**Hand-over note: customer visit, sack palletizing**

The customer builds bagging lines for small feed, fertiliser and dry-mortar plants. Two people there still stack sacks by hand. They want a column palletizing robot for their catalogue: four axes, with a pneumatic sack gripper. They expect to sell 150 a year.

**Work**
- Payload 100 kg. Most sacks weigh 25 kg. Rate: 7 sacks a minute.
- Sacks are about 880 mm long, 330 to 470 mm wide and 90 to 150 mm thick. Changing size by hand is fine.
- Pick-up is from their roller conveyor: tops at 700 mm, rollers at 100 mm pitch with 40 mm gaps, clear for 60 mm below the tops.
- Pallets are 144 mm high. The top layer is laid at 1,500 mm above the floor.
- Sack centres lie 1,000 to 1,600 mm from the column's axis, over an arc of 280°.

**Site**
- Indoors, in cement and meal dust, inside a locked fence.
- Ceiling 3.25 m. Base within 1 × 1 m, bolted to the floor.
- Under 950 kg. It is moved by a truck with 100 × 40 mm forks, set 700 mm apart.
- Supply 380 V, 50 Hz, 7.85 kW; air at 0.5 to 0.6 MPa. The control cabinet stands apart and isn't ours.

**Safety**
- Stop buttons and gate give a category 1 stop.
- Loss of power or air must not drop the arm or the sack.
- If the controls fail at full speed with 100 kg on, the column, lift and arm must come to rest with nothing worse than a cheap part to replace.

**Money and maker**
- Works cost €18,000, without cabinet and fence.
- Our maker is a steel fabricator with a machine shop. Tooling for the whole product may cost €10,000, and two fitters with one crane assemble it.

---

### What 100 kg at arm's length does

1. **Loads.** I allow 37 kg for the gripper, so 137 kg hangs at the wrist. I cap the lift at 5 m/s², which multiplies static loads by (9.81 + 5)/9.81 = 1.51. With estimated masses of 40 kg for the outer arm and 98 kg for carriage and inner arm, the column's foot carries (137 × 1.8 + 40 × 1.4 + 98 × 0.5) × 9.81 = 3.4 kN m, or 5.2 kN m on a ramp.

2. **Time.** Seven sacks a minute leave 8.6 s. Four 600 mm lift moves at 1.1 m/s take 3.1 s, two 100° slews at 95°/s take 3.1 s and four jaw strokes 1.6 s, as the empty gripper also slews with its jaws shut: 7.8 s in all.

### A column that turns, an arm that folds

3. **Layout.** The whole column slews, a carriage climbs it, and a fixed inner arm of 1,025 mm carries an outer arm of 775 mm on an elbow. At 1,000 mm radius the elbow stands at 114°, inside the 115° that it may fold away from the energy chain. Two alternatives lose:
   - With a fixed column and a shoulder on the carriage, a sack 1,600 mm out at 140° lies 1,840 mm from a hinge 300 mm in front, and an arm stretched to it runs into the column. Its drive would also ride on the lift.
   - A telescopic beam needs 600 mm of sliding rail above the dusty pallets.

4. **Slew.** A 9.5 N m motor drives through 34.86 × 78/22 at 80 %: 939 N m rated, 2,817 at peak. Loaded inertia is about 570 kg m², of which 137 × 1.8² = 444 is at the wrist. A sideways limit of 0.6 g means 3.3 rad/s², or 1.9 kN m. The hollow cycloidal reducer's bearing takes about 8.8 kN m of tilt, so no separate slewing ring is needed. Cables rise through its 56 mm sleeve.

### Lifting without paying for gravity

5. **Counterweight.** Carriage, arms, gripper and load weigh 275 kg, or 2,700 N. The lift's 3 kW motor gives 9.5 × 10/0.0375 × 0.9 = 2,280 N rated, so alone it can't raise them continuously. A weight of about 139 kg inside the column, on two 10A chains, leaves 1,330 N. Acceleration adds (275 + 139) × 5 = 2,070 N, within the 6,840 N peak. Flame-cut slabs cost less than a larger drive, and spare the supply.

6. **Rack, not screw.** At 1.1 m/s a 32 mm ball screw of 20 mm lead turns at 3,300 rpm. On the 1.65 m it would need, it whirls near 1,500. A module 3 rack has no such limit.

7. **Column.** It is a 350 × 250 mm box of two 6 mm channels and a 12 mm face. Rails 240 mm apart and blocks 250 mm apart put about 7 kN on the worst block at rest, against a catalogue rating near 38 kN. The blocks bend the face beside the rail pads, hence its 12 mm. Bellows cover rails and rack against dust.

### Arms from plate

8. **Inner arm.** With the elbow at 90° the load twists this arm by 1.2 kN m, so it must be a closed box: 150 mm wide, 249 deep at the root, 122 at the elbow, in 6 mm plate. Cast arms would look cleaner, but patterns and core boxes for both would use up the tooling money.

9. **Outer arm.** A 120 × 100 × 6 tube sees 1,180 N m/86 cm³ = 14 MPa at rest.

10. **Elbow.** The 126:1 reducer gives 410 N m, 1,030 at peak. Turning about 100 kg m² at 0.6 g takes 760. Tilt is (137 × 0.775 + 40 × 0.35) × 9.81 = 1.18 kN m at rest and 1.78 on a 5 m/s² ramp. The bearing is good for about 1.66 running and 3.32 momentarily, so repeated 100 kg lifts must ramp at 3.5 m/s² or less. I'd keep that rather than a heavier elbow for the few 100 kg users, but the controller still allows 5 m/s² with any load, so the lower ramp must be added. Even then the tilt is 1.60 on estimated masses: arm and gripper must be weighed first.

11. **Wrist.** Sack and gripper have about 10 kg m². Its rated 120 N m reaches 200°/s in 0.3 s.

### Holding a soft sack

12. **Combs.** Suction leaks on woven sacks and side clamps squeeze them. Two combs of eight 20 mm tines pass the 40 mm roller gaps instead, and a pad presses the sack from above.

13. **Jaw lock.** In a 1 g stop each jaw carries 50 kg × 2 g at most 125 mm from its shaft: 123 N m, plus the sack's sideways push. A 63 mm cylinder gives only 120 N m at 0.5 MPa. An end lock of 2,140 N on an 82 mm lever adds 175 N m and needs no air. A check valve keeps the air in as well. With the push, the stop asks 193 N m: lock and air hold 283 at 0.45 MPa, the least at which the robot moves a sack, the lock alone too little, so the valve must be tested for leaks.

14. **Sizes.** The jaws slide on rails and are clamped by hand. The press cylinder sits in slots.

### When the controls fail

15. **Spending cheap parts.** Slew and lift have spring-applied brakes, but the end stops don't rely on them.
    - Lift: two hydraulic buffers at each end, dearer than polyurethane but not used up. Together they take 620 J, against an estimated 332 and the 135 that 2,700 N adds in sinking 50 mm: 467 J.
    - Slew: a bolted stop whose neck folds, for ½ × 570 × 1.66² ≈ 780 J.
    - Elbow: a soft 20 mm pin that bends, for an estimated 217 J.

### Making 150 a year

- **Laser-cut, bent and welded S235:** column, inner arm, drum. Seats are machined after welding, so distortion doesn't reach rails or reducers.
- **Sawn bar and tube:** outer arm, posts, pads, lift stops.
- **Turned S355:** elbow housing and hub, wrist housing.
- **Aluminium plate and profile:** most of the gripper, to spare the elbow.
- **Acetal:** counterweight shoes and press pad.
- **Bought:** motors, reducers, gearbox, rails, rack, chains, bearings, cylinders, valves, bellows, energy chain, lubricator.

### Cables and air

The loom hangs in a loop under the deck, which takes the slew's twist. It passes the sleeve and a duct beside the counterweight, then a 28-link energy chain to the arm. A free hose with 0.9 m of hang feeds the turning gripper.

### Order of assembly and service

1. Weld base, column and arms; machine their seats; paint.
2. Fit slew reducer, motor and turntable. Stop and switches go in through the drum's door.
3. With the column lying down, fit rails, rack, blocks, counterweight, chains and carriage.
4. Hoist the column on to the turntable and slide the inner arm over the lift motor.
5. Fit elbow, outer arm, wrist and the bench-built gripper.
6. Fit bellows, chain, cables and hoses; set zeros; test brakes and stop circuit.

The slew stop is renewed through the door, the elbow pin with the outer arm off. The lift motor comes out only with the inner arm off: the price of keeping it inside. The counterweight then outweighs the carriage and hangs on that motor's brake, so it must first be set down on its parking pins.

### Check against the brief

- **Payload 100 kg:** not shown until the elbow's load is weighed and the 3.5 m/s² ramp for repeated lifts is set.
- **7 sacks a minute:** to be tested; the budget is 7.8 s of 8.6.
- **Sacks:** sizes met. Width 300 to 529 mm, thickness 80 to 165; the 720 mm combs support an 880 mm sack. Under a 470 mm wide sack the tips stand 224 mm apart, and how far it sags between them is to be tested.
- **Conveyor:** met. Tines leave 10 mm a side and sweep 44 mm below the sack, of 60 clear.
- **Layers at 144 and 1,500 mm:** met. The tines' bed travels from 163 to 1,713 mm. The bottom layer is let go at 144 + 44 = 188; less the 44 mm sweep and a 150 mm neighbour, the top layer can lie at 1,519.
- **Reach and arc:** met, 1,800 mm and 330°. Toward the energy chain the elbow folds only 90°, so the nearest sacks need it folded the other way. The wrist then stands 45° round from the inner arm at 1,000 mm and 23° at 1,600, so the arc common to all sacks is 330 − (45 − 23) = 308°, its middle 34° off the slew's zero.
- **Height, base, mass:** met, 2,924.5 mm of 3,250, 900 × 820 mm within 1 × 1 m, and 820 kg of 950. The pull on the eight M16 floor anchors is still to be worked out.
- **Forks:** met. Pockets at 700 mm centres have 110 × 70 mm openings, so the forks must be set within 5 mm.
- **Supply:** voltage and air range met; power still open. Motors total 7.25 kW at their shafts and the 24 V supply 0.24 kW, which leaves 0.36 kW for losses if all run fully loaded at once. That is 5 %, less than servos lose, so the controller must cap their joint power; the cap and its cost in time are to be worked out.
- **Dust:** bellows and seals fitted; to be tested.
- **Category 1 stop, loss of power or air:** provided for, with the stop circuit in the separate cabinet; to be tested.
- **Control failure:** open at the wrist, which has no end stop yet; the other stops and the buffers to be tested. A polyurethane buffer that takes 500 J in 35 mm would stop the lift in about 35 × √(332/500) = 28.5 mm. That means 21 m/s² on average, and polyurethane, whose force climbs from nothing, peaks at twice that or more: 6.3 kN m of tilt at the elbow, over its momentary 3.32, and 18.4 kN m at the slew bearing, over the 17.6 it may take momentarily. Going up, gravity helps, but would still leave the elbow 3.9. The hydraulic buffers use 50 mm: at an even 1.1²/(2 × 0.05) = 12.1 m/s² the elbow sees 1.18 × (9.81 + 12.1)/9.81 = 2.6 kN m and the slew bearing 7.7, and both see less going up. The elbow can bear a peak of 17.8 m/s², which the test must show isn't passed. The folded gripper would meet the energy chain at 120°, and a long sack's corner the drum at about 130° on the other side. So the elbow's pin meets its stop at 93° toward the chain and 118° away from it. In bending it gives 6° more (217 J at about 31 kN, 67.5 mm from the axis), which ends at 99° and 124°, short of both.
- **€18,000:** not costed; parts and hours must be priced before release. Plate arms, slab counterweight and the smaller lift drive serve it.
- **Tooling €10,000:** not costed. No part needs a mould or pattern, but welding and machining fixtures must be priced.
- **Two fitters, one crane:** the order above hoists one assembly at a time; a trial build must show it.

Weak spots still open: sacks drop about 45 mm as the tines swing away, and up to 195 mm beside one already laid, whose top the tines must clear. The customer must say whether filled sacks bear that. The wrist has no mechanical end stop, so a runaway could tear the hose; one must be added.

design.py (build123d, millimetres) builds the pieces and their assembly, and ends with product, the parts list, where each made piece names the folder of its shop programs. Its other words: bodies: what moves as one, the first standing still; joins: how the copies of a body hold; joints: a tree, each at 0 in the pose drawn; stops: copies that meet at the end of a range; loops: pins that close a linkage; couples: gears, screws, belts and cables; cables: drawn only; order: each copy with the way it comes from, and how far; show: about six seconds of the product at work; stands: false if it is held, hung or bolted down; mounted: what a wall, door or bench holds; slings: cloth or cord fast to two bodies; yearly: how many are made in a year; spec: the ratings, loads, sizes and flows of such a product; drives: what moves each axis; tools: tool points with their payload. Part 1 of 6:

FILE: design.py
"""Four-axis column palletizer with a pneumatic sack gripper: slew, lift, elbow and wrist."""

import math
from collections import defaultdict, namedtuple
from functools import cache

from build123d import *


# ---------------------------------------------------------------- axes and pose
HEIGHT = 2924.5
INNER_ARM, OUTER_ARM = 1025, 775  # slew axis to elbow, elbow to wrist
SLEW, ELBOW, WRIST = 7, -54.5, -50.5  # degrees from each axis's zero
WRIST_ZERO = 90  # there the hose's bracket points away from the elbow, so that the hose winds alike both ways
SLEW_RANGE, WRIST_RANGE = 165, 180  # the controller's limits to each side
ELBOW_RANGE = (-90, 115)  # its limits toward the energy chain and away from it
LIFT_DOWN, LIFT_UP = 505, 1045  # the controller's limits
LIMIT_PAST, OVERRUN, ELBOW_PAST = 5, 16, 3  # from those to the lift's limit switches, to its buffers and to the elbow's stop
SLEW_TRIP, SLEW_PAST = 1, 1.5  # and from those to the slew's limit switches and its bumpers
MARK_W, MARK_DEPTH, ELBOW_MARK, HUB_MARK, WRIST_MARK, TOOL_MARK = 4, 1.5, 75, 40, 70, 20  # grooves in which a gauge lines up both sides of an axis at its zero

# ---------------------------------------------------------------- screws
PITCH = {4: 0.7, 5: 0.8, 6: 1, 8: 1.25, 10: 1.5, 12: 1.75, 16: 2}
CLEAR = {4: 4.5, 5: 5.5, 6: 6.6, 8: 9, 10: 11, 12: 13.5, 16: 18}
HEAD_D = {4: 7, 5: 8.5, 6: 10, 8: 13, 10: 16, 12: 18, 16: 24}  # ISO 4762; the head is d high
COUNTERBORE = {4: 8, 5: 10, 6: 11, 8: 14, 10: 18, 12: 20}
NUT = {6: (10, 5.2), 10: (16, 8.4), 12: (18, 10.8), 16: (24, 14.8)}  # ISO 4032: across flats, height
WASHER = {6: (6.4, 12, 1.6), 8: (8.4, 16, 1.6), 16: (17, 30, 3)}  # ISO 7089: bore, outside, thickness
LOCK_NUT_H, HEX_HEAD = {6: 7, 10: 11.4, 12: 14.4}, {16: 10}  # ISO 7040 and 4017: height
BUTTON = {6: (10.5, 3.3), 8: (14, 4.4)}  # ISO 7380: the head's diameter and height
PILOT_PLAY, LEAD_IN = 0.04, 0.5
DOWEL_D, DOWEL_L, DOWEL_HOLE, DOWEL_VENT, BLIND = 10, 20, 11, 4, 12
DIAMOND_LAND = 3  # the second pin of each pair is relieved, so that it only clocks the joint


def ring(d, count, first=0, z=0):
    """Points on a bolt circle."""
    turns = [math.radians(first + 360 * k / count) for k in range(count)]
    return [(d / 2 * math.cos(t), d / 2 * math.sin(t), z) for t in turns]


def corners(x, y, z=0):
    return [(x, y, z), (-x, y, z), (-x, -y, z), (x, -y, z)]


def level(points, z):
    return [(p[0], p[1], z) for p in points]


# ---------------------------------------------------------------- bought drives
Motor = namedtuple("Motor", "flange pilot circle screw shaft shaft_l body_l brake_l cap_d cap_l")
SLEW_MOTOR = Motor(130, 110, 145, 8, 22, 44, 122, 28, 90, 28)
LIFT_MOTOR = Motor(130, 110, 145, 8, 22, 50, 160, 45, 90, 28)
ELBOW_MOTOR = Motor(100, 95, 115, 8, 19, 50, 109, 0, 76, 25)
WRIST_MOTOR = Motor(80, 70, 90, 6, 19, 35, 122, 0, 56, 28)
BIG_MOTOR_TORQUE = 9.5  # N m, rated, of the slew and lift motors; three times that at peak
MOTOR_FLANGE_T, MOTOR_PILOT_L, MOTOR_SHOULDER, MOTOR_KEY = 12, 4, 6, 6
PLUG_L, PLUG_SIDE = 22, 14
FLUTES, FLUTE_W, FLUTE_DEPTH = 3, 4, 1.5  # along each side of a motor's body
MOTOR_CORD, GLAND_W, GLAND_H = 2, 2.6, 1.6  # an O-ring round the pilot, squeezed 20 % under the flange
GREASE_D, GREASE_L = 10, 8  # DIN 906 M10 x 1

Reducer = namedtuple("Reducer", "flange flange_t body body_l circle screw screws out out_l spigot out_circle out_screw")
ELBOW_REDUCER = Reducer(159, 22, 130, 28, 145, 6, 16, 112, 36, 60, 88, 10)
WRIST_REDUCER = Reducer(110, 16, 88, 38, 99, 5, 8, 80, 28, 40, 63, 6)  # output bolt circle of ISO 9409-1-63
ELBOW_RATIO, WRIST_RATIO, SLEW_RV_RATIO, LIFT_RATIO = 126, 89, 34.86, 10
INPUT_GEAR_D, ELBOW_GEAR_L, WRIST_GEAR_L, SPIGOT_L, SEAL_CORD, SEAL_AT = 32, 67, 80, 5, 2.5, 12
CASE_BOLT_AT = 22.5  # the bearing of a case's first screw
RV_FLANGE, RV_FLANGE_T, RV_BODY, RV_BODY_L, RV_OUT, RV_SPIGOT = 368, 30, 310, 92, 240, 130
RV_CASE_BOLTS, RV_OUT_BOLTS = ring(340, 12), ring(190, 12, 15)
RV_SEAL_D, RV_SEAL_CORD = 290, 4
RV_SPIGOT_L, LIP_SEAL_D, LIP_SEAL_T, LIP_SEAL_SHOULDER = 8, 80, 8, 72
SPUR_MODULE, SPUR_WHEEL, SPUR_PINION, SPUR_FACE, SPUR_UP = 2, 78, 22, 20, 24
RING_D, RING_OUT, RING_T = 65, 85, 10  # ball bearing 6813 under the centre gear
SLEW_OFFSET = SPUR_MODULE * (SPUR_WHEEL + SPUR_PINION) / 2
GEARBOX_L, GEARBOX_PILOT, GEARBOX_SHAFT, GEARBOX_KEY = 130, 110, 32, 10
GEARBOX_BOLTS = ring(130, 4, 45)

# ---------------------------------------------------------------- base
PLATE_L, PLATE_W, PLATE_T, PLATE_R = 900, 820, 16, 25  # wide enough for the pockets to stand clear of the drum
PLATE_WINDOW = 500  # lets the slew motor drop clear of the deck
STUDS = corners(420, 360) + [(0, 370, 0), (0, -370, 0), (420, 0, 0), (-420, 0, 0)]  # screwed in once the forks are out
ANCHORS = corners(420, 180) + corners(215, 370)  # 18 for M16 floor anchors
STUD_L = 60
POCKET_W, POCKET_H, POCKET_L, POCKET_WALL, POCKET_R = 120, 80, 130, 5, 8  # for forks of 100 x 40, which pass on both sides of the drum
POCKETS = corners(325, (PLATE_W - POCKET_W) / 2)
DRUM_D, DRUM_WALL, DRUM_TOP, RIM_T, RIM_BORE = 580, 6, 338, 8, 500  # the bore lets the spindle down to the deck
DRUM_H = DRUM_TOP - RIM_T - PLATE_T
DECK_Z, DECK_T, DECK_SEAT, DECK_MOTOR_SEAT = 225, 20, 2, 5
DECK_PLAY = 1.5  # a side, as the rolled drum is up to 2 out of round; the weld closes it
DECK_D = DRUM_D - 2 * (DRUM_WALL + DECK_PLAY)
PIP_D, PIP_H = 10, 1.45  # three pips on the deck's edge keep that gap even; an oval drum still takes three, and springs over them if it is small
PROP_W, PROP_T, PROP_R, PROP_BEARINGS = 30, 10, 268, [22.5 + 90 * k for k in range(4)]  # four posts of one length set the deck's height and level
DECK_WINDOWS, DECK_WINDOW_D, DECK_DRAINS, PINION_HOLE = ring(460, 8, 135)[:6], 60, ring(410, 4, 30), 52
DECK_CLAMPS, DECK_CLAMP_BEARING = (195, 150), -157.5  # radii of the clamps for the loom and for the column's own leads
DECK_PLUG, TABLE_VENT, DECK_EARTH, TABLE_EARTH, TABLE_CLAMP = (-55, 95, 0), (52, 0, 0), (-105, -105, 0), (-60, -120, 0), (0, 135, 0)
DOOR_AT, DOOR_ARC, DOOR_Z, DOOR_TOP, DOOR_LAP, DOOR_T = 64, 36, 35, 215, 3.5, 2  # on the drum's far side, for the slew motor, stop and switches; degrees and heights
DOOR_SCREWS = [(DOOR_AT + s * (DOOR_ARC + DOOR_LAP) / 2, z) for s in (-1, 1) for z in (75, 190)]
RV_Z, SPUR_Z = DECK_Z + DECK_T - DECK_SEAT, DECK_Z + SPUR_UP
SLEEVE_D, SLEEVE_BORE, SLEEVE_L, SLEEVE_COLLAR = RING_D, 56, 150, 2
SOCKETS = [(-104, 172, 32), (-116, 172, 32), (-110, 112, 16)]  # bearing, height, thread x 1.5: power, signals, air
SWITCH_D, SWITCH_L, SLEW_SWITCH_L, SWITCH_GAP, SWITCH_NUT_H = 12, 35, 80, 2, 4
TABLE_Z, TABLE_D, TABLE_T, FOOT_T = 345, 520, 25, 18
TABLE_SKIM, TABLE_SEAT_D, TABLE_ISLAND = 1.5, 250, 220  # the turntable is faced within the first circle for the reducer, and outside the second for the foot
TABLE_UNDER = TABLE_Z - TABLE_SKIM
TABLE_TOP = TABLE_UNDER + TABLE_T
FOOT_Z = TABLE_TOP - TABLE_SKIM
FOOT_BOLTS, FOOT_DOWELS = ring(480, 12, 0), ring(440, 2, 15)
POINTER_W, POINTER_H, POINTER_T, POINTER_SCREW, POINTER_DEPTH, POINTER_BEARING = 24, 42, 2, 12, 14, -93
CATCH_R, CATCH_T, CATCH_NECK, CATCH_ROOT, CATCH_TOP = 228, 25, 28, 10, 335  # the slew stop stands behind the door
CATCH_FOOT, CATCH_FOOT_H, CATCH_SCREWS = 160, 40, (-65, 65)  # its foot lies under the deck
CATCH_WINDOW, CATCH_KEY_AT, CATCH_KEY_H, CATCH_PLAY = (96, 34, 4), 35, 10, 0.2  # and two keys on it bear on the ends of a window there
BUMPER_D, BUMPER_H, BUMPER_Z, BUMPER_SCREW, BUMPER_STUD = 30, 15, 320, 8, 10  # one on each side of its neck
DOG_IN, DOG_OUT, DOG_H, DOG_LEAN = 175, 245, 45, 180 - SLEW_RANGE - SLEW_PAST  # hangs under the turntable; each flank meets a bumper squarely
DOG_SCREWS, DOG_SUNK, DOG_DOWEL_AT, DOG_DOWEL, DOG_DOWEL_L = [(190, 0, 0), (232, -14, 0), (232, 14, 0)], 12.5, (213, 0, 0), 16, 32
DOG_Z, SLEW_SWITCH_R = TABLE_UNDER - DOG_H, 197  # it passes over a limit switch on its way to either bumper

# ---------------------------------------------------------------- column
COLUMN_D, COLUMN_W, COLUMN_WALL, COLUMN_R = 250, 350, 6, 12
FACE, SIDE = COLUMN_D / 2, COLUMN_W / 2
FACE_T = 12  # the blocks bend it beside the rails' pads: a range of 52 MPa at their welds with 100 kg, under the fatigue limit
FACE_BACK = FACE - FACE_T
COLUMN_Z, SEAM_Z, COLUMN_TOP = FOOT_Z + FOOT_T, 1875, 2786
PAD_W, PAD_T, PAD_SHOULDER, PAD_RELIEF = 40, 10, 5, 13  # rails and rack are pushed against the shoulders; the face has a relief hole behind each screw
SEAT = FACE + PAD_T
Guide = namedtuple("Guide", "w h length holes pitch screw sunk block_h block_w block_l bolt_l bolt_w bolt thread")
LIFT_GUIDE = Guide(28, 26, 2050, 26, 80, 8, 12, 42, 90, 98, 52, 72, 10, 16)  # size 30, flanged blocks
JAW_GUIDE = Guide(15, 12.5, 590, 9, 60, 4, 5.3, 24, 34, 57, 26, 26, 4, 6)  # size 15, low blocks
RAIL_Y, RAIL_Z, BLOCK_Z = 120, 1611, (1216, 1466)  # the blocks stay on the rails with a buffer squeezed home
RACK_MODULE, RACK_SIZE, RACK_TEETH, RACK_BELOW, PINION_TEETH = 3, 30, 186, 63, 25
RACK_PITCH, PINION_R = math.pi * RACK_MODULE, RACK_MODULE * PINION_TEETH / 2
RACK_L, RACK_SCREW_Y, RACK_SUNK = RACK_TEETH * RACK_PITCH, 16.5, 9
RACK_HOLES = [64 + 125 * k for k in range(14)]
PINION_Z, PINION_FACE, PINION_HUB, PINION_X = 1262, 28, 20, 185
RACK_Z = PINION_Z - (RACK_BELOW + 0.5) * RACK_PITCH
STOP_L, STOP_W, STOP_H, STOP_X, STOP_Y = 80, 44, 40, 22, 10  # clear of the rack
BUFFER_D, BUFFER_BODY, BUFFER_OUT, BUFFER_STROKE, BUFFER_H, BUFFERS = 33, 108, 14, 50, 95, (-19, 19)  # the two at each end take 620 J; the lift brings 467 J
LIMIT_Y, LIMIT_X = 62, 152  # the limit switches' faces, 18 behind the bellows' folds
CONDUIT, CONDUIT_WALL, CONDUIT_R, CONDUIT_Y, CONDUIT_Z, CONDUIT_L = 10, 1, 1.5, 25, 640, 1855  # keeps the upper switch's lead off the counterweight
CONDUIT_X = FACE_BACK - CONDUIT / 2
SHELF_T, SHELF_OUT = 6, 68
GUSSET_L, GUSSET_H, GUSSET_Y = 50, 40, 155
EYE_X, EYE_Z, EYE_OUT, EYE_H, EYE_T, EYE_HOLE = -25, 2700, 62, 96, 10, 34
TROUGH_X, TROUGH_D, TROUGH_W, TROUGH_T, TROUGH_Z, TROUGH_TOP = -51, 36, 107, 4, 550, 1868
CLEAT_L, CLEAT_H, CLEAT_T = 70, 30, 12  # holds the energy chain's fixed end
DUCT_W, DUCT_D, DUCT_WALL, DUCT_Z, DUCT_TOP = 60, 31, 2, 590, 1860  # leads the loom past the counterweight
DUCT_CLAMP_Z, DUCT_OUT, CABLE_HOLE = 560, 1826, 44
CAP_T, CAP_OUT, CAP_DROP, CAP_BACK, CAP_W, CAP_SCREWS = 2, 66, 84, 36, 99, 28
COVER_Z, COVER_H, COVER_W, COVER_D, COVER_T = 570, 340, 320, 29, 2
COVER_SCREWS = corners(135, 140)
HATCH_W, HATCH_H, HATCH_R, HATCH_DROP = 180, 130, 20, 50  # reaches the lower shoes of the lowered counterweight
HEAD_BACK, HEAD_FRONT, HEAD_W, HEAD_T = -145, 190, 370, 16
HEAD_Z = COLUMN_TOP + HEAD_T
HAND_HOLE, HAND_HOLE_X = (100, 110, 20), -55  # reaches the chains' ends on the raised counterweight
Pillow = namedtuple("Pillow", "bore h length w base bolts r ring ring_w collar back front screw")
JAW_PILLOW = Pillow(20, 33.3, 127, 38, 14, 95, 32, 47, 14, 32, 12.7, 18.3, 14)  # UCP204
HEAD_PILLOW = Pillow(25, 36.5, 140, 38, 15, 105, 35, 52, 15, 37, 14.3, 19.8, 15)  # UCP205
SHAFT_D, AXLE_D = JAW_PILLOW.bore, HEAD_PILLOW.bore
SHAFT_PLAY, SHAFT_KEY, KEYWAY, KEY_SEAT = 0.02, 6, 2.8, 3.5
CHAIN_PITCH, ROLLER_D, CHAIN_PIN, CHAIN_INSIDE, CHAIN_PLATE, CHAIN_PLATE_H = 15.875, 10.2, 5.08, 13.9, 2, 13  # ISO 606 chain 10A; inside: between the outer plates
SPROCKET_TEETH, SPROCKET_D, SPROCKET_T, SPROCKET_HUB, SPROCKET_SCREW, SEATING = 31, 164, 9, 26, 14, 127  # seating: degrees of a roller that its gap holds
SPROCKET_R = CHAIN_PITCH / 2 / math.sin(math.pi / SPROCKET_TEETH)
AXLE_X, AXLE_Z, AXLE_L, AXLE_PILLOW_Y, CHAIN_Y = 78.5, HEAD_Z + HEAD_PILLOW.h, 324, 140, 85
SLOT_W, SLOT_R, SLOT_BACK, NOTCH_H = 32, 8, -14.5, 42
LUG_X, LUG_W, LUG_H, LUG_T, JACK_L = -80, 50, 85, 16, 150
GUARD_Y, GUARD_W, GUARD_BACK, GUARD_FRONT, GUARD_T = 58, 60, 108, 184, 3

# ---------------------------------------------------------------- counterweight
SLABS, UPPER_SLABS, SLAB_D, SLAB_W, SLAB_T = 8, 3, 196, 260, 40
ADJUSTERS = [(0, -CHAIN_Y, 0), (0, CHAIN_Y, 0)]
END_D, END_W, END_T, END_NOTCH, WEIGHT_TOP = SLAB_D, 290, 16, 100, 2100
TIES, TIE_L = [(50, 0, 0), (-50, 0, 0)], 400
TRACK, TRACK_X, TRACK_Z, TRACK_L = 20, 78, 580, 2170  # two square bars, each in one length across the column's seam
TRACK_Y = SIDE - COLUMN_WALL - TRACK
SHOE_W, SHOE_L, SHOE_T, SHOE_BACK, SHOE_SCREWS, SHOE_Y = 44, 48, 20, 12, (-11, 11), 127
SHOE_PLAY, SHOE_FLOAT, SHOE_LEAD = 1, 2.5, 2  # beside and behind the bar, for the welded column's errors
SHOE_BOLTS = [(s * TRACK_X + x, s * SHOE_Y, 0) for s in (-1, 1) for x in SHOE_SCREWS]
ADJUSTER_H, ADJUSTER_EYE, ADJUSTER_W = 47, 40, CHAIN_INSIDE - 0.4
ANCHOR_COLLAR, ANCHOR_L, ANCHOR_WASHER, SPRING_WELL = (24, 8), 132, (13, 37, 3), 50  # the weight hangs on two die springs, which lie in its upper slabs
SPRING_D, SPRING_BORE, SPRING_FREE, SPRING_FITTED = 32, 16, 102, 93  # 1100 N each, so they stay shut at 5 m/s2; after a crash stop they hold a chain's snatch to 2.1 kN
PARK_D, PARK_TIP, PARK_TIP_L, PARK_Y = 20, 16, FACE_T + 2, 86  # two pins across the column
# The pins stay in the lower holes, 22 under the weight's lowest place, and catch it if the chains fail. For transport and for work on the chains they go into the upper ones with
#   the carriage at its lower limit; as the carriage rises 18 the weight comes to rest on them, with its anchors 159 under the head plate's hand hole.
PARK_Z = (605, 2225)

# ---------------------------------------------------------------- carriage and inner arm
CARRIAGE_Z, CARRIAGE_TOP, CARRIAGE_T, CARRIAGE_CAP_T, SKIRT_T = 1140, 1530, 20, 12, 2
BLOCK_SEAT, ROOT_SEAT, SEAT_ROOM, EDGE_SCREWS = 3, 1, 2, 11  # depths of the milled seats, room beside what lies in them, and the edge screws from the back
LOWER_SHELF, UPPER_SHELF = CARRIAGE_Z - LIFT_DOWN - OVERRUN - BUFFER_H - STOP_H, CARRIAGE_TOP + LIFT_UP + OVERRUN + BUFFER_H + STOP_H
CARRIAGE_BACK = SEAT + LIFT_GUIDE.block_h - BLOCK_SEAT
CARRIAGE_FRONT, CARRIAGE_W = CARRIAGE_BACK + CARRIAGE_T - ROOT_SEAT, COLUMN_W - 2 * SKIRT_T
CARRIAGE_MID, CARRIAGE_H = (CARRIAGE_Z + CARRIAGE_TOP) / 2, CARRIAGE_TOP - CARRIAGE_Z - 2 * CARRIAGE_CAP_T
SKIRT_X = FACE + 3
BLOCK_BOLTS = [(s * RAIL_Y + p[0], z + p[1], 0) for s in (-1, 1) for z in BLOCK_Z for p in corners(LIFT_GUIDE.bolt_w / 2, LIFT_GUIDE.bolt_l / 2)]
BLOCK_SUNK = 10.5
STRIKER_H, STRIKER_T, STRIKER_SCREWS, STRIKER_TAP = 68, 45, corners(18, 11), 28  # one at each end of the carriage meets both buffers there
FLAG_W, FLAG_T = 20, CARRIAGE_BACK - LIMIT_X - SWITCH_GAP  # its step covers a limit switch for all of the overrun
STRIKER_Z = (CARRIAGE_Z + STRIKER_H / 2, CARRIAGE_TOP - STRIKER_H / 2)
STRIKER_BOLTS = [(STOP_Y + y, z + up, 0) for z in STRIKER_Z for y, up, _ in STRIKER_SCREWS]
CAP_BOLTS, SKIRT_BOLTS = (-130, -45, 45, 130), (1165, 1335, 1505)
ROOT_BOLTS = [(s * 97, z, 0) for s in (-1, 1) for z in (1210, 1272, 1335, 1410)]
ROOT_DOWELS = [(-97, 1304, 0), (97, 1372, 0)]
OIL_HOLES = [(-135, 1308 + 12 * k, 0) for k in range(5)]  # to the four blocks and the pinion
ROOT_W, ROOT_Z, ROOT_TOP, ROOT_T = 230, 1164, 1438, 20
ARM_X, ARM_W, ARM_T, ARM_Z = CARRIAGE_FRONT + ROOT_T, 150, 6, 1176
ARM_ROOT_TOP, ARM_KNEE, ARM_TOP, ARM_BEND_R = 1425, 870, 1298, 12
ARM_IN = ARM_W / 2 - ARM_T
ARM_SEAMS, ENGRAVE = [(570, 800, 1288), (570, 900, 1236)], 0.3  # along the near side: from, to and height; a line's width and depth
ARM_SLOPE = (ARM_ROOT_TOP - ARM_TOP) / (ARM_KNEE - ARM_X)
ELBOW_D, ELBOW_SEAT, ELBOW_WEB, ELBOW_MOTOR_Z, ELBOW_WELL = 180, 1214, 1247, 1262, 140
ARM_END = INNER_ARM - math.sqrt((ELBOW_D / 2) ** 2 - ARM_IN**2)
ELBOW_PLUGS = ring(118, 2, 90)  # beside the motor
RIB_X = 730
BAY_X, BAY_END, BAY_Z, BAY_DROP, BAY_R, BAY_LAP, BAY_T = 430, 580, 1270, 20, 20, 16, 2  # a hand hole for the lift motor's plugs; the motor comes out with the arm off
LEAD_X, LEAD_Y, LEAD_D = 640, 15, 34  # the way to the lift motor
ARM_CLAMPS, ARM_CLAMP_Y = (440, 780), -45
ARM_EARTHS, OUTER_EARTH = [(690, -15), (710, -15)], (578, 24)
BELLOWS_FRONT, PLEATS, PLEAT_SIDE, CLOTH = 191, 52, 20, 0.6  # each opens to 1870 and shuts to 65
LINK, LINK_H, CHAIN_W, CHAIN_WALL, BEND_LINKS, FIXED_LINKS, MOVING_LINKS = 57.5, 45, 75, 1.3, 9, 13, 6
CARRIER_R = LINK / 2 / math.sin(math.pi / 2 / BEND_LINKS)
CARRIER_X, CARRIER_Y, CARRIER_Z, CARRIER_SCREW_Y = TROUGH_X + TROUGH_T + CLEAT_T + LINK_H / 2, -232.5, 1021, 22
FIXED_END, MOVING_END = CARRIER_Z + FIXED_LINKS * LINK + 30, CARRIER_Z + MOVING_LINKS * LINK + 26
FIXED_SCREW_Z, BOOM_Z = FIXED_END - 14, MOVING_END - 20
BOOM, BOOM_L, BOOM_WALL, BOOM_R = 40, 195, 4, 6
BOOM_X = CARRIER_X + 2 * CARRIER_R + LINK_H / 2 + BOOM / 2
PUMP_X, PUMP_Z, PUMP_SCREWS = 505, 1312, 66
MANIFOLD_X, MANIFOLD_Z, MANIFOLD_SCREWS, MANIFOLD_T = 305, 1243, 30, 14
CLAMP_H, CLAMP_STUD = 20, 6
CLAMP_BORES = {"Cable clamp": 28, "Cable clamp 24": 24, "Cable clamp 20": 20, "Cable clamp 10": 10}  # each closes on the loom, hose or leads that it holds

# ---------------------------------------------------------------- outer arm
HUB_D, HUB_BORE, HUB_WEB, OUTER_H, OUTER_W, OUTER_WALL, OUTER_R = 165, 140, 65, 120, 100, 6, 9
HUB_BOSS_H, HUB_PILOT_L, HUB_RELIEF = 8, 12, 62  # the reducer's output lies on a boss
HUB_SEAT = ELBOW_SEAT - ELBOW_REDUCER.out_l
OUTER_TOP = HUB_SEAT - HUB_BOSS_H
OUTER_Z = OUTER_TOP - OUTER_H
HUB_COVER_T, HUB_COVER_SCREWS = 2, ring(152, 4, 45)
STOP_PIN_R, STOP_PIN_D, STOP_PIN_L, STOP_PIN_PLAY = 67.5, 20, 58, 0.04  # stands in the back of the hub, inside the elbow housing's skirt
STOP_PIN_WELL, STOP_PIN_SOCKET = (21, 37, 12), 36  # the well in which it bends (across, along, deep)
SECTOR_IN, SECTOR_OUT, SECTOR_T, SECTOR_H, SECTOR_SHORT = 57, 79.95, 5, 16, 4.5  # the pin meets a sector on a ring, which lies under all of the reducer's screws
HUB_DOWEL, HUB_DOWEL_L, HUB_DOWEL_HOLE = 8, 20, 14  # clocks the hub to the reducer
HUB_DOWEL_AT = ring(ELBOW_REDUCER.out_circle, 1, 22.5)
WRIST_D, WRIST_Z, WRIST_TOP, WRIST_SEAT, WRIST_WEB, WRIST_MOTOR_Z, WRIST_WELL = 125, 1024, 1174, 1048, 1090, 1118, 108
WRIST_PLUGS, WRIST_PLUG_Z = (70, 105), 1098  # bearings on the far side
TUBE_START = math.sqrt((HUB_D / 2) ** 2 - (OUTER_W / 2 - OUTER_WALL) ** 2)
TUBE_END = OUTER_ARM - math.sqrt((WRIST_D / 2) ** 2 - (OUTER_W / 2 - OUTER_WALL) ** 2)
POST, POST_WALL, TUBE_R, POST_PLATE_T = 30, 3, 5, 6
CABLE_POST_X, CABLE_POST_H, POST_CLAMP_Z, HOSE_POST, HOSE_POST_H = 235, 235, 105, (645, -15), 195
POST_FOOT_L, POST_FOOT_W, POST_SCREWS = 76, 40, 28
OUTER_CLAMPS, OUTER_CLAMP_Y = (390, 510), 20

# ---------------------------------------------------------------- gripper
TOOL_TOP, TOOL_T, TOOL_L, TOOL_W = WRIST_SEAT - WRIST_REDUCER.out_l, 10, 180, 330
TOOL_Z = TOOL_TOP - TOOL_T
TOOL_HOLES, TOOL_DOWEL = ring(WRIST_REDUCER.out_circle, 8), 5  # the first is blind, and takes that much of the dowel
BEAM_L, BEAM_W, BEAM_H, BEAM_Y, BEAM_TOP = 590, 30, 60, 150, 975
BEAM_END_T, BEAM_TAB = 5, (10, 20)  # the end plate's tab stops the guide block
BEAM_Z = BEAM_TOP - BEAM_H
TEE_MOUTH, TEE_LIP, TEE_W, TEE_DEPTH = 8.2, 2.2, 16.5, 9  # slot 8 of the 30 series
WALL_H, WINDOW_W, WINDOW_H = TOOL_Z - BEAM_TOP, 28, 26
WALL_TOP_SCREWS, WALL_FOOT_SCREWS, WALL_SUNK = (-80, -68, -56, 56, 68, 80), (-42, 42), 18
PRESS_D, PRESS_W, PRESS_Z, PRESS_H, PRESS_STROKE, PRESS_OUT, PRESS_PLATE_T = 48, 112, 820, 100, 50, 30, 8  # it lies on the sack with stroke to spare
PRESS_SET = 45  # the hanger's slots let it be set higher: sacks of 80 to 165 are pressed
PRESS_BOLTS = [(y, z) for y in (-21, 21) for z in (835, 875)]
PRESS_PORTS, PRESS_PORT_D, PRESS_PORT_L = [(-10, PRESS_W / 2, z) for z in (PRESS_H - 14, 14)], 9.7, 7  # G1/8, on its far side
HANGER_T, HANGER_W, HANGER_Z, HANGER_NECK, HANGER_TOP, HANGER_SCREWS = 12, 170, 815, 976, 1002, (982, 996)
VALVE_Z, VALVE_SCREWS, VALVE_D, INLET_Y, INLET_L = 952, 44, 16, -68, 20
PAD_L, PAD_WIDTH, PAD_H, PAD_SCREWS, PAD_SUNK = 430, 40, 20, (-18, 18), 8
PAD_TOP = PRESS_Z - PRESS_OUT - PRESS_PLATE_T
BRACKET_W, BRACKET_T, BRACKET_OUT, BRACKET_CLAMP, BRACKET_TOP = 30, 6, 105, 90, 979
JAW_X, JAW_OPEN, WIDTH_STOP, STOP_BUSH, STOP_BUSH_WALL = 178, 55, 120, (7, 10), 1.2
SLIDE_T, SLIDE_HALF, SLIDE_W, TONGUE_OUT, TONGUE_W, LEVER_SLOT = 8, 65, 370, 110, 104, (38, 22)
SLIDE_Z = BEAM_Z - JAW_GUIDE.block_h - SLIDE_T
JAW_Z, JAW_PILLOW_Y = SLIDE_Z - JAW_PILLOW.h, 165
GRIP_X, GRIP_W, GRIP_T, GRIP_SCREWS = -47, 34, 12, 9  # two clamps fix each slide to the beams' inner slots
GRIP_Y, GRIP_H, GRIP_PAIR = BEAM_Y - (BEAM_W + GRIP_T) / 2, JAW_GUIDE.block_h + BEAM_H / 4, (-GRIP_SCREWS, GRIP_SCREWS)
LEVER_L, LEVER_LEAN, LEVER_T, LEVER_HUB, LEVER_EYE, PIN_D = 85, 15, 12, 30, 12, 10
BOSS_D, BOSS_L, BOSS_SCREW, BUSH_WALL = 36, 45, 15, 1  # the lever's keyed boss
PIN_X, PIN_Z = LEVER_L * math.sin(math.radians(LEVER_LEAN)), LEVER_L * math.cos(math.radians(LEVER_LEAN))
TRUNNION_X, TRUNNION_D, TRUNNION_Y, CHEEK_T, CHEEK_W, CHEEK_SCREWS = 86, 12, 36, 12, 40, 11
CHEEK_H = JAW_Z + PIN_Z - SLIDE_Z - SLIDE_T
RAM_BORE, RAM_CAP, RAM_STROKE, RAM_PORTS, PORT_D = 63, 70, 80, (0, 124), 13.2  # ports G1/4
END_LOCK_D, END_LOCK_H = 20, 12  # under the rear cap; its bolt holds the shut jaw with 2140 N = 175 N m besides the air
SWING_Y, SWING_T, SWING_HUB, LOCK_D, LOCK_L = 200, 16, 33, 38, 21
JAW_SHAFT_L = 2 * (SWING_Y + LOCK_L) - SWING_T
BAR_X, BAR_T, BAR_H, BAR_L, UPPER_BAR, LOWER_BAR = 12, 15, 20, 720, -70, -145
SWING_IN, SWING_OUT, SWING_SHIN = BAR_X + BAR_T, 48, 43
TINES, TINE_T, TINE_POST, TINE_BED, TINE_SOLE, TINE_TIP = [100 * k - 350 for k in range(8)], 20, 14, -182, -195, -125
SACK_Z, SACK_L = JAW_Z + TINE_BED, 880

UP, DOWN = (0, 0, 1), (0, 0, -1)
EAST, WEST, NORTH, SOUTH = (1, 0, 0), (-1, 0, 0), (0, 1, 0), (0, -1, 0)
ORIGIN = [(0, 0, 0)]
CUT = Mode.SUBTRACT


# ================================================================ features
def block(x0, x1, y0, y1, z0, z1, mode=Mode.ADD):
    with Locations((x0, y0, z0)):
        Box(x1 - x0, y1 - y0, z1 - z0, align=Align.MIN, mode=mode)


def boss(points, d, length, way=UP, mode=Mode.ADD):
    with Locations(*[Plane(p, z_dir=way) for p in points]):
        Cylinder(d / 2, length, align=(Align.CENTER, Align.CENTER, Align.MIN), mode=mode)


def drill(points, d, depth, way=DOWN):
    boss(points, d, depth, way, CUT)


def counterbore(points, size, sunk, depth, way=DOWN):
    drill(points, CLEAR[size], depth, way)
    drill(points, COUNTERBORE[size], sunk, way)


def lead_in(at, d, way=DOWN):
    with Locations(Plane(at, z_dir=way)):
        Cone(d / 2 + LEAD_IN, d / 2, LEAD_IN, align=(Align.CENTER, Align.CENTER, Align.MIN), mode=CUT)


def outline(points, plane=Plane.XY):
    """A closed sketch through (x, y), or (x, y, radius) for a round corner."""
    area = sum(a[0] * b[1] - a[1] * b[0] for a, b in zip(points, points[1:] + points[:1]))
    with BuildSketch(plane) as sketch:
        Polygon(*[p[:2] for p in (points if area > 0 else points[::-1])], align=None)
        for x, y, radius in (p for p in points if len(p) > 2):
            fillet(sketch.vertices().sort_by_distance((x, y, 0))[0], radius)
    return sketch.sketch


def turned(profile, mode=Mode.ADD):
    """Revolves (radius, z) about z."""
    revolve(outline(profile, Plane.XZ), Axis.Z, mode=mode)


def band(inner, outer, z0, z1, middle, arc, mode=Mode.ADD):
    """A piece of a cylinder's wall, centred on a bearing."""
    start = Plane(ORIGIN[0], bearing(middle - arc / 2), bearing(middle - arc / 2 - 90))
    revolve(outline([(inner, z0), (outer, z0), (outer, z1), (inner, z1)], start), Axis.Z, arc, mode=mode)


def rectangle(w, h, radius, wall=0, plane=Plane.XY):
    """A rounded rectangle, or with a wall the section of a hollow tube."""
    with BuildSketch(plane) as sketch:
        RectangleRounded(w, h, radius)
        if wall:
            RectangleRounded(w - 2 * wall, h - 2 * wall, radius - wall, mode=CUT)
    return sketch.sketch


def bent(line, t, radius, plane=Plane.XZ):
    """The section of a sheet that lies to the left of the line and is bent at its corners."""
    ways = [(Vector(b) - Vector(a)).normalized() for a, b in zip(line, line[1:])]
    near, far = [], []
    for point, a, b in zip(line, ways[:1] + ways, ways + ways[-1:]):
        other = Vector(point) + Vector(-a.Y - b.Y, a.X + b.X) * (t / (1 + a.dot(b)))
        turn = a.cross(b).Z
        radii = ((radius + t,), (radius,)) if turn > 1e-6 else ((radius,), (radius + t,)) if turn < -1e-6 else ((), ())
        near.append((*point, *radii[0]))
        far.append((other.X, other.Y, *radii[1]))
    return outline(near + far[::-1], plane)


def gear(module, teeth, z, phase=0):
    """Involute teeth of 20 degrees, with a tooth centred at the phase angle."""
    pitch = module * teeth / 2
    base, tip, root = pitch * math.cos(math.radians(20)), pitch + module, pitch - 1.25 * module

    def involute(r):
        a = math.acos(min(base / r, 1))
        return math.tan(a) - a

    def flank(r, centre, side):
        a = centre + side * ((math.pi / 2 - 0.06) / teeth + involute(pitch) - involute(r))
        return r * math.cos(a), r * math.sin(a)

    start, step, edges = max(base, root + 0.2), 2 * math.pi / teeth, []
    for k in range(teeth):
        a = math.radians(phase) + k * step
        edges += [Edge.make_three_point_arc(*[flank(r, a, side) for r in (start, pitch, tip)]) for side in (-1, 1)]
        gap = [flank(start, a, 1), flank(root, a, 1), flank(root, a + step, -1), flank(start, a + step, -1)]
        edges += [Edge.make_line(p, q) for p, q in [(flank(tip, a, -1), flank(tip, a, 1)), *zip(gap, gap[1:])]]
    face = Face(Wire(edges))
    return Pos(0, 0, z) * (face if face.normal_at().Z > 0 else -face)


def keyed_bore(d, key, z0, z1):
    """A hub's bore with its DIN 6885 keyway toward +x."""
    drill([(0, 0, z0)], d, z1 - z0, UP)
    block(0, d / 2 + KEYWAY, -key / 2, key / 2, z0, z1, CUT)


def key_seat(z, length):
    """A DIN 6885 seat toward +x in a shaft of SHAFT_D."""
    with BuildSketch(Plane((SHAFT_D / 2 - KEY_SEAT, 0, z), x_dir=UP, z_dir=EAST)) as seat:
        SlotOverall(length, SHAFT_KEY)
    extrude(seat.sketch, SHAFT_KEY, mode=CUT)


def dowel_holes(points, depth, way, d=DOWEL_D, blind=DOWEL_HOLE):
    """Blind, each with a small hole behind it that lets the air out and a punch in."""
    drill(points, d, blind, way)
    with Locations(*[Plane(p, z_dir=way).offset(blind) for p in points]):  # the drill's point
        Cone(d / 2, 0, 0.3 * d, align=(Align.CENTER, Align.CENTER, Align.MIN), mode=CUT)
    drill(points, DOWEL_VENT, depth, way)


def locating_holes(points, d, depth):
    """Reamed through from below, with a lead-in for the dowel."""
    drill(points, d, depth, UP)
    for p in points:
        lead_in(p, d, UP)


def zero_mark(middle, along, out, half):
    with BuildSketch(Plane(middle, along, out)) as groove:
        SlotOverall(2 * half, MARK_W)
    extrude(groove.sketch, -MARK_DEPTH, mode=CUT)


def engrave(start, end):
    """A line that the laser marks on a plate's upper face."""
    with Locations(Plane(start, end - start, UP)):
        Box((end - start).length, ENGRAVE, ENGRAVE, align=(Align.MIN, Align.CENTER, Align.MAX), mode=CUT)


def shaft_profile(d, length):
    r, end = d / 2, length / 2
    return [(0, -end), (r - 1, -end), (r, 1 - end), (r, end - 1), (r - 1, end), (0, end)]


def arm_top(x):
    """The height of the inner arm's back."""
    return ARM_TOP + max(ARM_KNEE - x, 0) * ARM_SLOPE


def bearing(degrees):
    return Vector(math.cos(math.radians(degrees)), math.sin(math.radians(degrees)), 0)


def guide_holes(guide):
    return [(guide.pitch * (k - (guide.holes - 1) / 2), 0, 0) for k in range(guide.holes)]


def motor_bolts(motor, z=0):
    return ring(motor.circle, 4, 45, z)


# ================================================================ base
@cache
def make_floor_plate():
    with BuildPart() as part:
        extrude(rectangle(PLATE_L, PLATE_W, PLATE_R), PLATE_T)
        drill(ORIGIN, PLATE_WINDOW, PLATE_T, UP)
        drill(ANCHORS, CLEAR[16], PLATE_T, UP)
        drill(STUDS, 16, PLATE_T, UP)
    return part.part


@cache
def make_fork_pocket():
    with BuildPart() as part:
        extrude(rectangle(POCKET_W, POCKET_H, POCKET_R, POCKET_WALL), POCKET_L)
    return part.part


DRUM_SEAM, DRUM_HOLES = 0.4, SOCKETS + [(angle, z, 6) for angle, z in DOOR_SCREWS]


@cache
def make_drum():
    """Rolled from plate; the welded seam lies toward +y."""
    with BuildPart() as part:
        boss(ORIGIN, DRUM_D, DRUM_H)
        drill(ORIGIN, DRUM_D - 2 * DRUM_WALL, DRUM_H, UP)
        block(-DRUM_SEAM / 2, DRUM_SEAM / 2, 0, DRUM_D, 0, DRUM_H, CUT)
        band(DRUM_D / 2 - 10, DRUM_D / 2 + 1, DOOR_Z - PLATE_T, DOOR_TOP - PLATE_T, DOOR_AT, DOOR_ARC, CUT)
        for angle, z, d in DRUM_HOLES:
            drill([bearing(angle) * (DRUM_D / 2 + 1) + (0, 0, z - PLATE_T)], d, 10, -bearing(angle))
    return part.part


DOOR_SPAN = (DOOR_Z - 12, DOOR_TOP + 12)


@cache
def make_drum_door():
    with BuildPart() as part:
        band(DRUM_D / 2, DRUM_D / 2 + DOOR_T, *DOOR_SPAN, DOOR_AT, DOOR_ARC + 2 * DOOR_LAP)
        for angle, z in DOOR_SCREWS:
            drill([bearing(angle) * (DRUM_D / 2 - 1) + (0, 0, z)], CLEAR[6], DOOR_T + 2, bearing(angle))
    return part.part


ZERO_TICK = [bearing(POINTER_BEARING - SLEW) * r for r in (TABLE_D / 2 - 5, DRUM_D / 2 - 5)]


@cache
def make_drum_rim():
    with BuildPart() as part:
        boss(ORIGIN, DRUM_D, RIM_T)
        drill(ORIGIN, RIM_BORE, RIM_T, UP)
        engrave(*[p + (0, 0, RIM_T) for p in ZERO_TICK])  # under the pointer's zero
    return part.part


@cache
def make_deck_post():
    with BuildPart() as part:
        block(-PROP_W / 2, PROP_W / 2, -PROP_T / 2, PROP_T / 2, 0, DECK_Z - PLATE_T)
    return part.part


def dog_half(x):
    """Half the dog's width at that distance from the slew axis."""
    lean = math.radians(DOG_LEAN)
    return (x * math.sin(lean) - CATCH_NECK / 2 - BUMPER_H) / math.cos(lean)


CATCH_AT = Plane(bearing(DOOR_AT) * CATCH_R, bearing(DOOR_AT + 90), UP)
CATCH_BOLTS = [CATCH_AT.from_local_coords((x, 0)) for x in CATCH_SCREWS]
SLEW_SWITCH_ARC = 180 - SLEW_RANGE - SLEW_TRIP - math.degrees(dog_half(SLEW_SWITCH_R) / SLEW_SWITCH_R)  # from the stop to either switch
SLEW_SWITCHES = [bearing(DOOR_AT + s * SLEW_SWITCH_ARC) * SLEW_SWITCH_R for s in (-1, 1)]


@cache
def make_deck():
    """Carries the slew reducer in a pilot recess, and the motor under it."""
    motor = [(SLEW_OFFSET, 0, 0)]
    with BuildPart() as part:
        boss(ORIGIN, DECK_D, DECK_T)
        boss(ring(DECK_D + 2 * PIP_H - PIP_D, 3, 45), PIP_D, DECK_T)
        drill(DECK_WINDOWS, DECK_WINDOW_D, DECK_T, UP)
        drill(DECK_DRAINS, CLEAR[8], DECK_T, UP)
        drill([bearing(DECK_CLAMP_BEARING) * r for r in DECK_CLAMPS] + [DECK_EARTH], 6, BLIND, UP)
        drill([DECK_PLUG], GREASE_D, DECK_T, UP)
        drill(SLEW_SWITCHES, SWITCH_D, DECK_T, UP)
        extrude(rectangle(*CATCH_WINDOW, plane=CATCH_AT), DECK_T, mode=CUT)
        drill(CATCH_BOLTS, 12, DECK_T, UP)
        drill([(0, 0, DECK_T)], RV_FLANGE, DECK_SEAT)
        lead_in((0, 0, DECK_T), RV_FLANGE)
        drill(ORIGIN, SLEEVE_D, DECK_T, UP)
        lead_in((0, 0, SLEEVE_SEAT), SLEEVE_D)
        drill(motor, PINION_HOLE, DECK_T, UP)
        drill(motor, SLEW_MOTOR.pilot, DECK_MOTOR_SEAT, UP)
        drill(motor, SLEW_MOTOR.pilot + 2 * GLAND_W, GLAND_H, UP)
        lead_in((SLEW_OFFSET, 0, GLAND_H), SLEW_MOTOR.pilot, UP)
        drill(RV_CASE_BOLTS, 12, DECK_T, UP)
        drill([(x + SLEW_OFFSET, y, 0) for x, y, _ in motor_bolts(SLEW_MOTOR)], SLEW_MOTOR.screw, BLIND, UP)
    return part.part


SLEEVE_SEAT = DECK_T - DECK_SEAT
SLEEVE_R, SLEEVE_NECK = SLEEVE_D / 2, SLEEVE_SEAT + SLEEVE_COLLAR
SLEEVE_FOOT = [(SLEEVE_R - 0.5, 0), (SLEEVE_R - 0.02, 0.5), (SLEEVE_R - 0.02, SLEEVE_SEAT), (SLEEVE_R + 2.5, SLEEVE_SEAT)]
SLEEVE_HEAD = [(SLEEVE_R - 1.2, SLEEVE_L), (SLEEVE_R - 0.01, SLEEVE_L - 4), (SLEEVE_R - 0.01, SLEEVE_NECK), (SLEEVE_R + 2.5, SLEEVE_NECK)]


@cache
def make_cable_sleeve():
    """Its collar rests on the deck and carries the centre gear's bearing, which slides on; the turntable's lip seal runs on its head."""
    r = SLEEVE_BORE / 2
    with BuildPart() as part:
        turned(SLEEVE_FOOT + SLEEVE_HEAD[::-1] + [(r + 1, SLEEVE_L), (r, SLEEVE_L - 1), (r, 1), (r + 1, 0)])
    return part.part


TABLE_PILOT = TABLE_SKIM + RV_SPIGOT_L + 1
DOG_AT = Rot(0, 0, DOOR_AT + 180 + SLEW)  # opposite the stop at the slew's zero
*DOG_BOLTS, DOG_PIN = [(DOG_AT * Pos(*p)).position for p in (*DOG_SCREWS, DOG_DOWEL_AT)]


@cache
def make_turntable():
    """Closes the slew reducer's grease room with an O-ring round its pilot and a lip seal round the sleeve."""
    land = TABLE_T - TABLE_SKIM
    with BuildPart() as part:
        boss(ORIGIN, TABLE_D, land)
        boss(ORIGIN, TABLE_ISLAND, TABLE_T)
        drill(ORIGIN, TABLE_SEAT_D, TABLE_SKIM, UP)
        drill(ORIGIN, RV_SPIGOT + 2 * GLAND_W, TABLE_SKIM + GLAND_H, UP)
        drill(ORIGIN, RV_SPIGOT, TABLE_PILOT, UP)
        lead_in((0, 0, TABLE_SKIM + GLAND_H), RV_SPIGOT, UP)
        drill(ORIGIN, LIP_SEAL_SHOULDER, TABLE_T, UP)
        drill([(0, 0, TABLE_T)], LIP_SEAL_D, LIP_SEAL_T)
        lead_in((0, 0, TABLE_T), LIP_SEAL_D)
        drill([TABLE_VENT], GREASE_D, TABLE_T, UP)
        drill(RV_OUT_BOLTS, CLEAR[12], TABLE_T, UP)
        drill(level([TABLE_EARTH, TABLE_CLAMP], land), 6, BLIND)
        drill(FOOT_BOLTS, 12, TABLE_T, UP)
        counterbore([p + (0, 0, land) for p in DOG_BOLTS], 12, DOG_SUNK, land)
        locating_holes([DOG_PIN], DOG_DOWEL, land)
        dowel_holes(level(FOOT_DOWELS, land), land, DOWN)
        drill([POINTER_AT + (0, 0, POINTER_SCREW)], 5, POINTER_DEPTH, -POINTER_AT)
    return part.part

@cache
def make_slew_dog():
    """The slew axis is its origin. As the stop folds, its dowel takes the 33 kN of shear, and each outer screw 19 kN of pull."""
    with BuildPart() as part:
        extrude(outline([(x, s * dog_half(x)) for x, s in ((DOG_IN, -1), (DOG_OUT, -1), (DOG_OUT, 1), (DOG_IN, 1))]), DOG_H)
        drill(level(DOG_SCREWS, DOG_H), 12, 28)
        dowel_holes(level([DOG_DOWEL_AT], DOG_H), DOG_H, DOWN, DOG_DOWEL, DOG_DOWEL_L / 2 + 1)
    return part.part


@cache
def make_slew_stop():
    """y = 0 lies against the deck's underside. Its neck bears the drive's peak torque; in a crash it folds at 21 to 33 kN and takes the loaded robot's 777 J in 8 degrees of slew.
    It is then renewed, with its bumpers, through the door."""
    foot, key, neck = CATCH_FOOT / 2, CATCH_WINDOW[0] / 2 - CATCH_PLAY, CATCH_NECK / 2
    half = [(foot, -CATCH_FOOT_H, 3), (foot, 0), (key, 0), (key, CATCH_KEY_H, 2), (CATCH_KEY_AT, CATCH_KEY_H, 2), (CATCH_KEY_AT, 0, 5), (neck, 0, CATCH_ROOT), (neck, CATCH_TOP - DECK_Z)]
    with BuildPart() as part:
        extrude(outline(half + [(-p[0], *p[1:]) for p in half[::-1]]), CATCH_T)
        drill([(x, 0, CATCH_T / 2) for x in CATCH_SCREWS], CLEAR[12], CATCH_FOOT_H, SOUTH)
        drill([(-neck, BUMPER_Z - DECK_Z, CATCH_T / 2)], BUMPER_SCREW, CATCH_NECK, EAST)
    return part.part


POINTER_AT = bearing(POINTER_BEARING) * (TABLE_D / 2)


@cache
def make_zero_pointer():
    with BuildPart() as part:
        half = POINTER_W / 2
        extrude(outline([(-half, -5), (0, -15, 1), (half, -5), (half, POINTER_H - 15, 2), (-half, POINTER_H - 15, 2)]), POINTER_T)
        drill(ORIGIN, CLEAR[5], POINTER_T, UP)
    return part.part


# ================================================================ column
@cache
def make_column_foot():
    """Its window lets the counterweight in."""
    with BuildPart() as part:
        boss(ORIGIN, TABLE_D, FOOT_T)
        middle = Plane(((COLUMN_WALL - FACE_T) / 2, 0, 0))
        extrude(rectangle(COLUMN_D - COLUMN_WALL - FACE_T, COLUMN_W - 2 * COLUMN_WALL, COLUMN_R - COLUMN_WALL, plane=middle), FOOT_T, mode=CUT)
        drill(FOOT_BOLTS, CLEAR[12], FOOT_T, UP)
        locating_holes(FOOT_DOWELS, DOWEL_D, FOOT_T)
    return part.part


LIMITS = (CARRIAGE_Z - LIFT_DOWN - LIMIT_PAST, CARRIAGE_TOP + LIFT_UP + LIMIT_PAST)
LIMIT_HOLES = [(LIMIT_Y, z - COLUMN_Z, 0) for z in LIMITS]
COLUMN_LINE = [(FACE, SIDE), (-FACE, SIDE), (-FACE, -SIDE), (FACE, -SIDE)]
HATCH_Z = COVER_Z - HATCH_DROP - COLUMN_Z


@cache
def make_lower_column():
    """A channel that forms the back and both sides."""
    with BuildPart() as part:
        extrude(bent(COLUMN_LINE, COLUMN_WALL, COLUMN_R - COLUMN_WALL, Plane.XY), SEAM_Z - COLUMN_Z)
        extrude(rectangle(HATCH_W, HATCH_H, HATCH_R, plane=Plane((-FACE, 0, HATCH_Z), NORTH, EAST)), COLUMN_WALL, mode=CUT)
        drill([(-FACE, y, COVER_Z - COLUMN_Z + z) for y, z, _ in COVER_SCREWS], 6, COLUMN_WALL, EAST)
        drill([(-FACE, y, PARK_Z[0] - COLUMN_Z) for y in (-PARK_Y, PARK_Y)], PARK_D + 1, COLUMN_WALL, EAST)
        drill([(CARRIER_X, -SIDE, DUCT_OUT - COLUMN_Z)], CABLE_HOLE, COLUMN_WALL, NORTH)
        drill([(CARRIER_X, -SIDE, DUCT_CLAMP_Z - COLUMN_Z)], 6, COLUMN_WALL, NORTH)
    return part.part


@cache
def make_upper_column():
    with BuildPart() as part:
        extrude(bent(COLUMN_LINE, COLUMN_WALL, COLUMN_R - COLUMN_WALL, Plane.XY), COLUMN_TOP - SEAM_Z)
        drill([(-FACE, y, PARK_Z[1] - SEAM_Z) for y in (-PARK_Y, PARK_Y)], PARK_D + 1, COLUMN_WALL, EAST)
    return part.part


@cache
def make_column_face():
    """Closes the two channels in one length; y runs up the column."""
    half, length = SIDE - COLUMN_WALL, COLUMN_TOP - COLUMN_Z
    with BuildPart() as part:
        block(-half, half, 0, length, 0, FACE_T)
        for x in (-CHAIN_Y, CHAIN_Y):  # room for the sprockets
            extrude(rectangle(SLOT_W, 2 * NOTCH_H, SLOT_R, plane=Plane((x, length, 0))), FACE_T, mode=CUT)
        drill(LIMIT_HOLES, SWITCH_D, FACE_T, UP)
        drill([(x, z - COLUMN_Z, 0) for x in (-PARK_Y, PARK_Y) for z in PARK_Z], PARK_TIP + 1, FACE_T, UP)
        drill([(x, RAIL_Z + z - COLUMN_Z, 0) for x in (-RAIL_Y, RAIL_Y) for z, _, _ in guide_holes(LIFT_GUIDE)], PAD_RELIEF, FACE_T, UP)
        drill([(-PINION_R - RACK_SCREW_Y, RACK_Z + z - COLUMN_Z, 0) for z in RACK_HOLES], PAD_RELIEF, FACE_T, UP)
    return part.part


@cache
def make_lead_conduit():
    with BuildPart() as part:
        extrude(rectangle(CONDUIT, CONDUIT, CONDUIT_R, CONDUIT_WALL), CONDUIT_L)
    return part.part


@cache
def make_weight_track():
    with BuildPart() as part:
        block(-TRACK / 2, TRACK / 2, -TRACK / 2, TRACK / 2, 0, TRACK_L)
    return part.part


PARK_L = COLUMN_D - FACE_T + COVER_D - COVER_T - 0.4  # from the column's face to just inside the service cover, which keeps it in
PARK_ENDS = ([(PARK_TIP / 2 - 1.5, PARK_TIP_L), (PARK_TIP / 2, PARK_TIP_L - 1.5), (PARK_TIP / 2, 0), (PARK_D / 2 - 0.5, 0), (PARK_D / 2, -0.5)],
             [(PARK_D / 2 - 1, -PARK_L), (PARK_D / 2, 1 - PARK_L)])


@cache
def make_parking_pin():
    """z = 0 is the shoulder that lies behind the column's face."""
    tip, tail = PARK_ENDS
    with BuildPart() as part:
        turned([(0, PARK_TIP_L)] + tip + tail[::-1] + [(0, -PARK_L)])
    return part.part


RAIL_EDGE, RACK_EDGE = LIFT_GUIDE.w / 2, RACK_SIZE - RACK_MODULE - RACK_SCREW_Y  # from the screws to the shoulder


def pad(x0, x1, edge, holes):
    with BuildPart() as part:
        block(x0, x1, -PAD_W / 2, PAD_W / 2, 0, PAD_T)
        block(x0, x1, edge, PAD_W / 2, PAD_T, PAD_T + PAD_SHOULDER)
        drill(holes, 8, PAD_T, UP)
    return part.part


@cache
def make_rail_pad():
    return pad(-LIFT_GUIDE.length / 2, LIFT_GUIDE.length / 2, RAIL_EDGE, guide_holes(LIFT_GUIDE))


RACK_PAD_L = 1750


@cache
def make_rack_pad():
    """Its shoulder takes the force that would part rack and pinion."""
    return pad(0, RACK_PAD_L, RACK_EDGE, [(x, 0, 0) for x in RACK_HOLES])


@cache
def make_bellows_shelf():
    """Notched for the two chains, and bored to pass the buffers' bodies."""
    with BuildPart() as part:
        extrude(outline([(0, -SIDE), (SHELF_OUT, -SIDE, 3), (SHELF_OUT, SIDE, 3), (0, SIDE)]), SHELF_T)
        for y in (-CHAIN_Y, CHAIN_Y):
            extrude(rectangle(90, SLOT_W, SLOT_R, plane=Plane((0, y, 0))), SHELF_T, mode=CUT)
        drill([(STOP_X, STOP_Y + y, 0) for y in BUFFERS], BUFFER_D + 1, SHELF_T, UP)
    return part.part


@cache
def make_shelf_gusset():
    with BuildPart() as part:
        extrude(outline([(0, 0), (GUSSET_L, 0), (GUSSET_L, 6), (6, GUSSET_H), (0, GUSSET_H)]), SHELF_T)
    return part.part


@cache
def make_lifting_eye():
    half = EYE_H / 2
    with BuildPart() as part:
        extrude(outline([(0, -half), (EYE_OUT, -half + 22, 20), (EYE_OUT, half - 22, 20), (0, half)]), EYE_T)
        drill([(EYE_OUT / 2, 0, 0)], EYE_HOLE, EYE_T, UP)
    return part.part


DUCT_LINE = [(DUCT_W / 2, 0), (DUCT_W / 2, DUCT_D), (-DUCT_W / 2, DUCT_D), (-DUCT_W / 2, 0)]


@cache
def make_cable_duct():
    """The column's side closes it."""
    with BuildPart() as part:
        extrude(bent(DUCT_LINE, DUCT_WALL, DUCT_WALL, Plane.XY), DUCT_TOP - DUCT_Z)
    return part.part


TROUGH_LINE = [(0, 0), (0, -TROUGH_W), (TROUGH_D, -TROUGH_W)]
CAP_Y, CAP_SCREW_Z = -SIDE - TROUGH_W / 2, TROUGH_TOP - 22


@cache
def make_chain_trough():
    """With the column's side it makes a channel for the energy chain."""
    with BuildPart() as part:
        extrude(bent(TROUGH_LINE, TROUGH_T, TROUGH_T, Plane.XY), TROUGH_TOP - TROUGH_Z)
        drill([(0, s * CAP_SCREWS - TROUGH_W / 2, CAP_SCREW_Z - TROUGH_Z) for s in (-1, 1)], 4, TROUGH_T, EAST)
    return part.part


@cache
def make_chain_cleat():
    with BuildPart() as part:
        block(-CLEAT_L / 2, CLEAT_L / 2, -CLEAT_H / 2, CLEAT_H / 2, 0, CLEAT_T)
        drill([(s * CARRIER_SCREW_Y, 0, 0) for s in (-1, 1)], 4, CLEAT_T, UP)
        drill(ORIGIN, 6, CLEAT_T, UP)
    return part.part


CAP_LINE = [(0, -CAP_BACK), (0, 2), (CAP_OUT, 2), (CAP_OUT, -CAP_DROP)]


@cache
def make_duct_cap():
    with BuildPart() as part:
        extrude(bent(CAP_LINE, CAP_T, CAP_T), CAP_W / 2, both=True)
        drill([(0, s * CAP_SCREWS, CAP_SCREW_Z - TROUGH_TOP) for s in (-1, 1)], CLEAR[4], CAP_T, WEST)
    return part.part


COVER_FLAT = (COVER_W / 2 - 2 * COVER_T - 1, COVER_H / 2 - 2 * COVER_T - 1)  # half the length of the flanges


def tray_line(size):
    return [(-size / 2, COVER_D), (-size / 2, 0), (size / 2, 0), (size / 2, COVER_D)]


@cache
def make_service_cover():
    """A tray with open corners; z = 0 is its outer face."""
    with BuildPart() as part:
        extrude(bent(tray_line(COVER_W), COVER_T, COVER_T), COVER_FLAT[1], both=True)
        extrude(bent(tray_line(COVER_H), COVER_T, COVER_T, Plane.YZ), COVER_FLAT[0], both=True)
        drill(COVER_SCREWS, CLEAR[6], COVER_T, UP)
    return part.part


SPACER_D, SPACER_WALL = 12, 2.5


@cache
def make_cover_spacer():
    with BuildPart() as part:
        boss(ORIGIN, SPACER_D, COVER_D - COVER_T)
        drill(ORIGIN, SPACER_D - 2 * SPACER_WALL, COVER_D, UP)
    return part.part


HEAD_BOLTS = [(AXLE_X + x, y, 0) for x, y, _ in corners(HEAD_PILLOW.bolts / 2, AXLE_PILLOW_Y)]
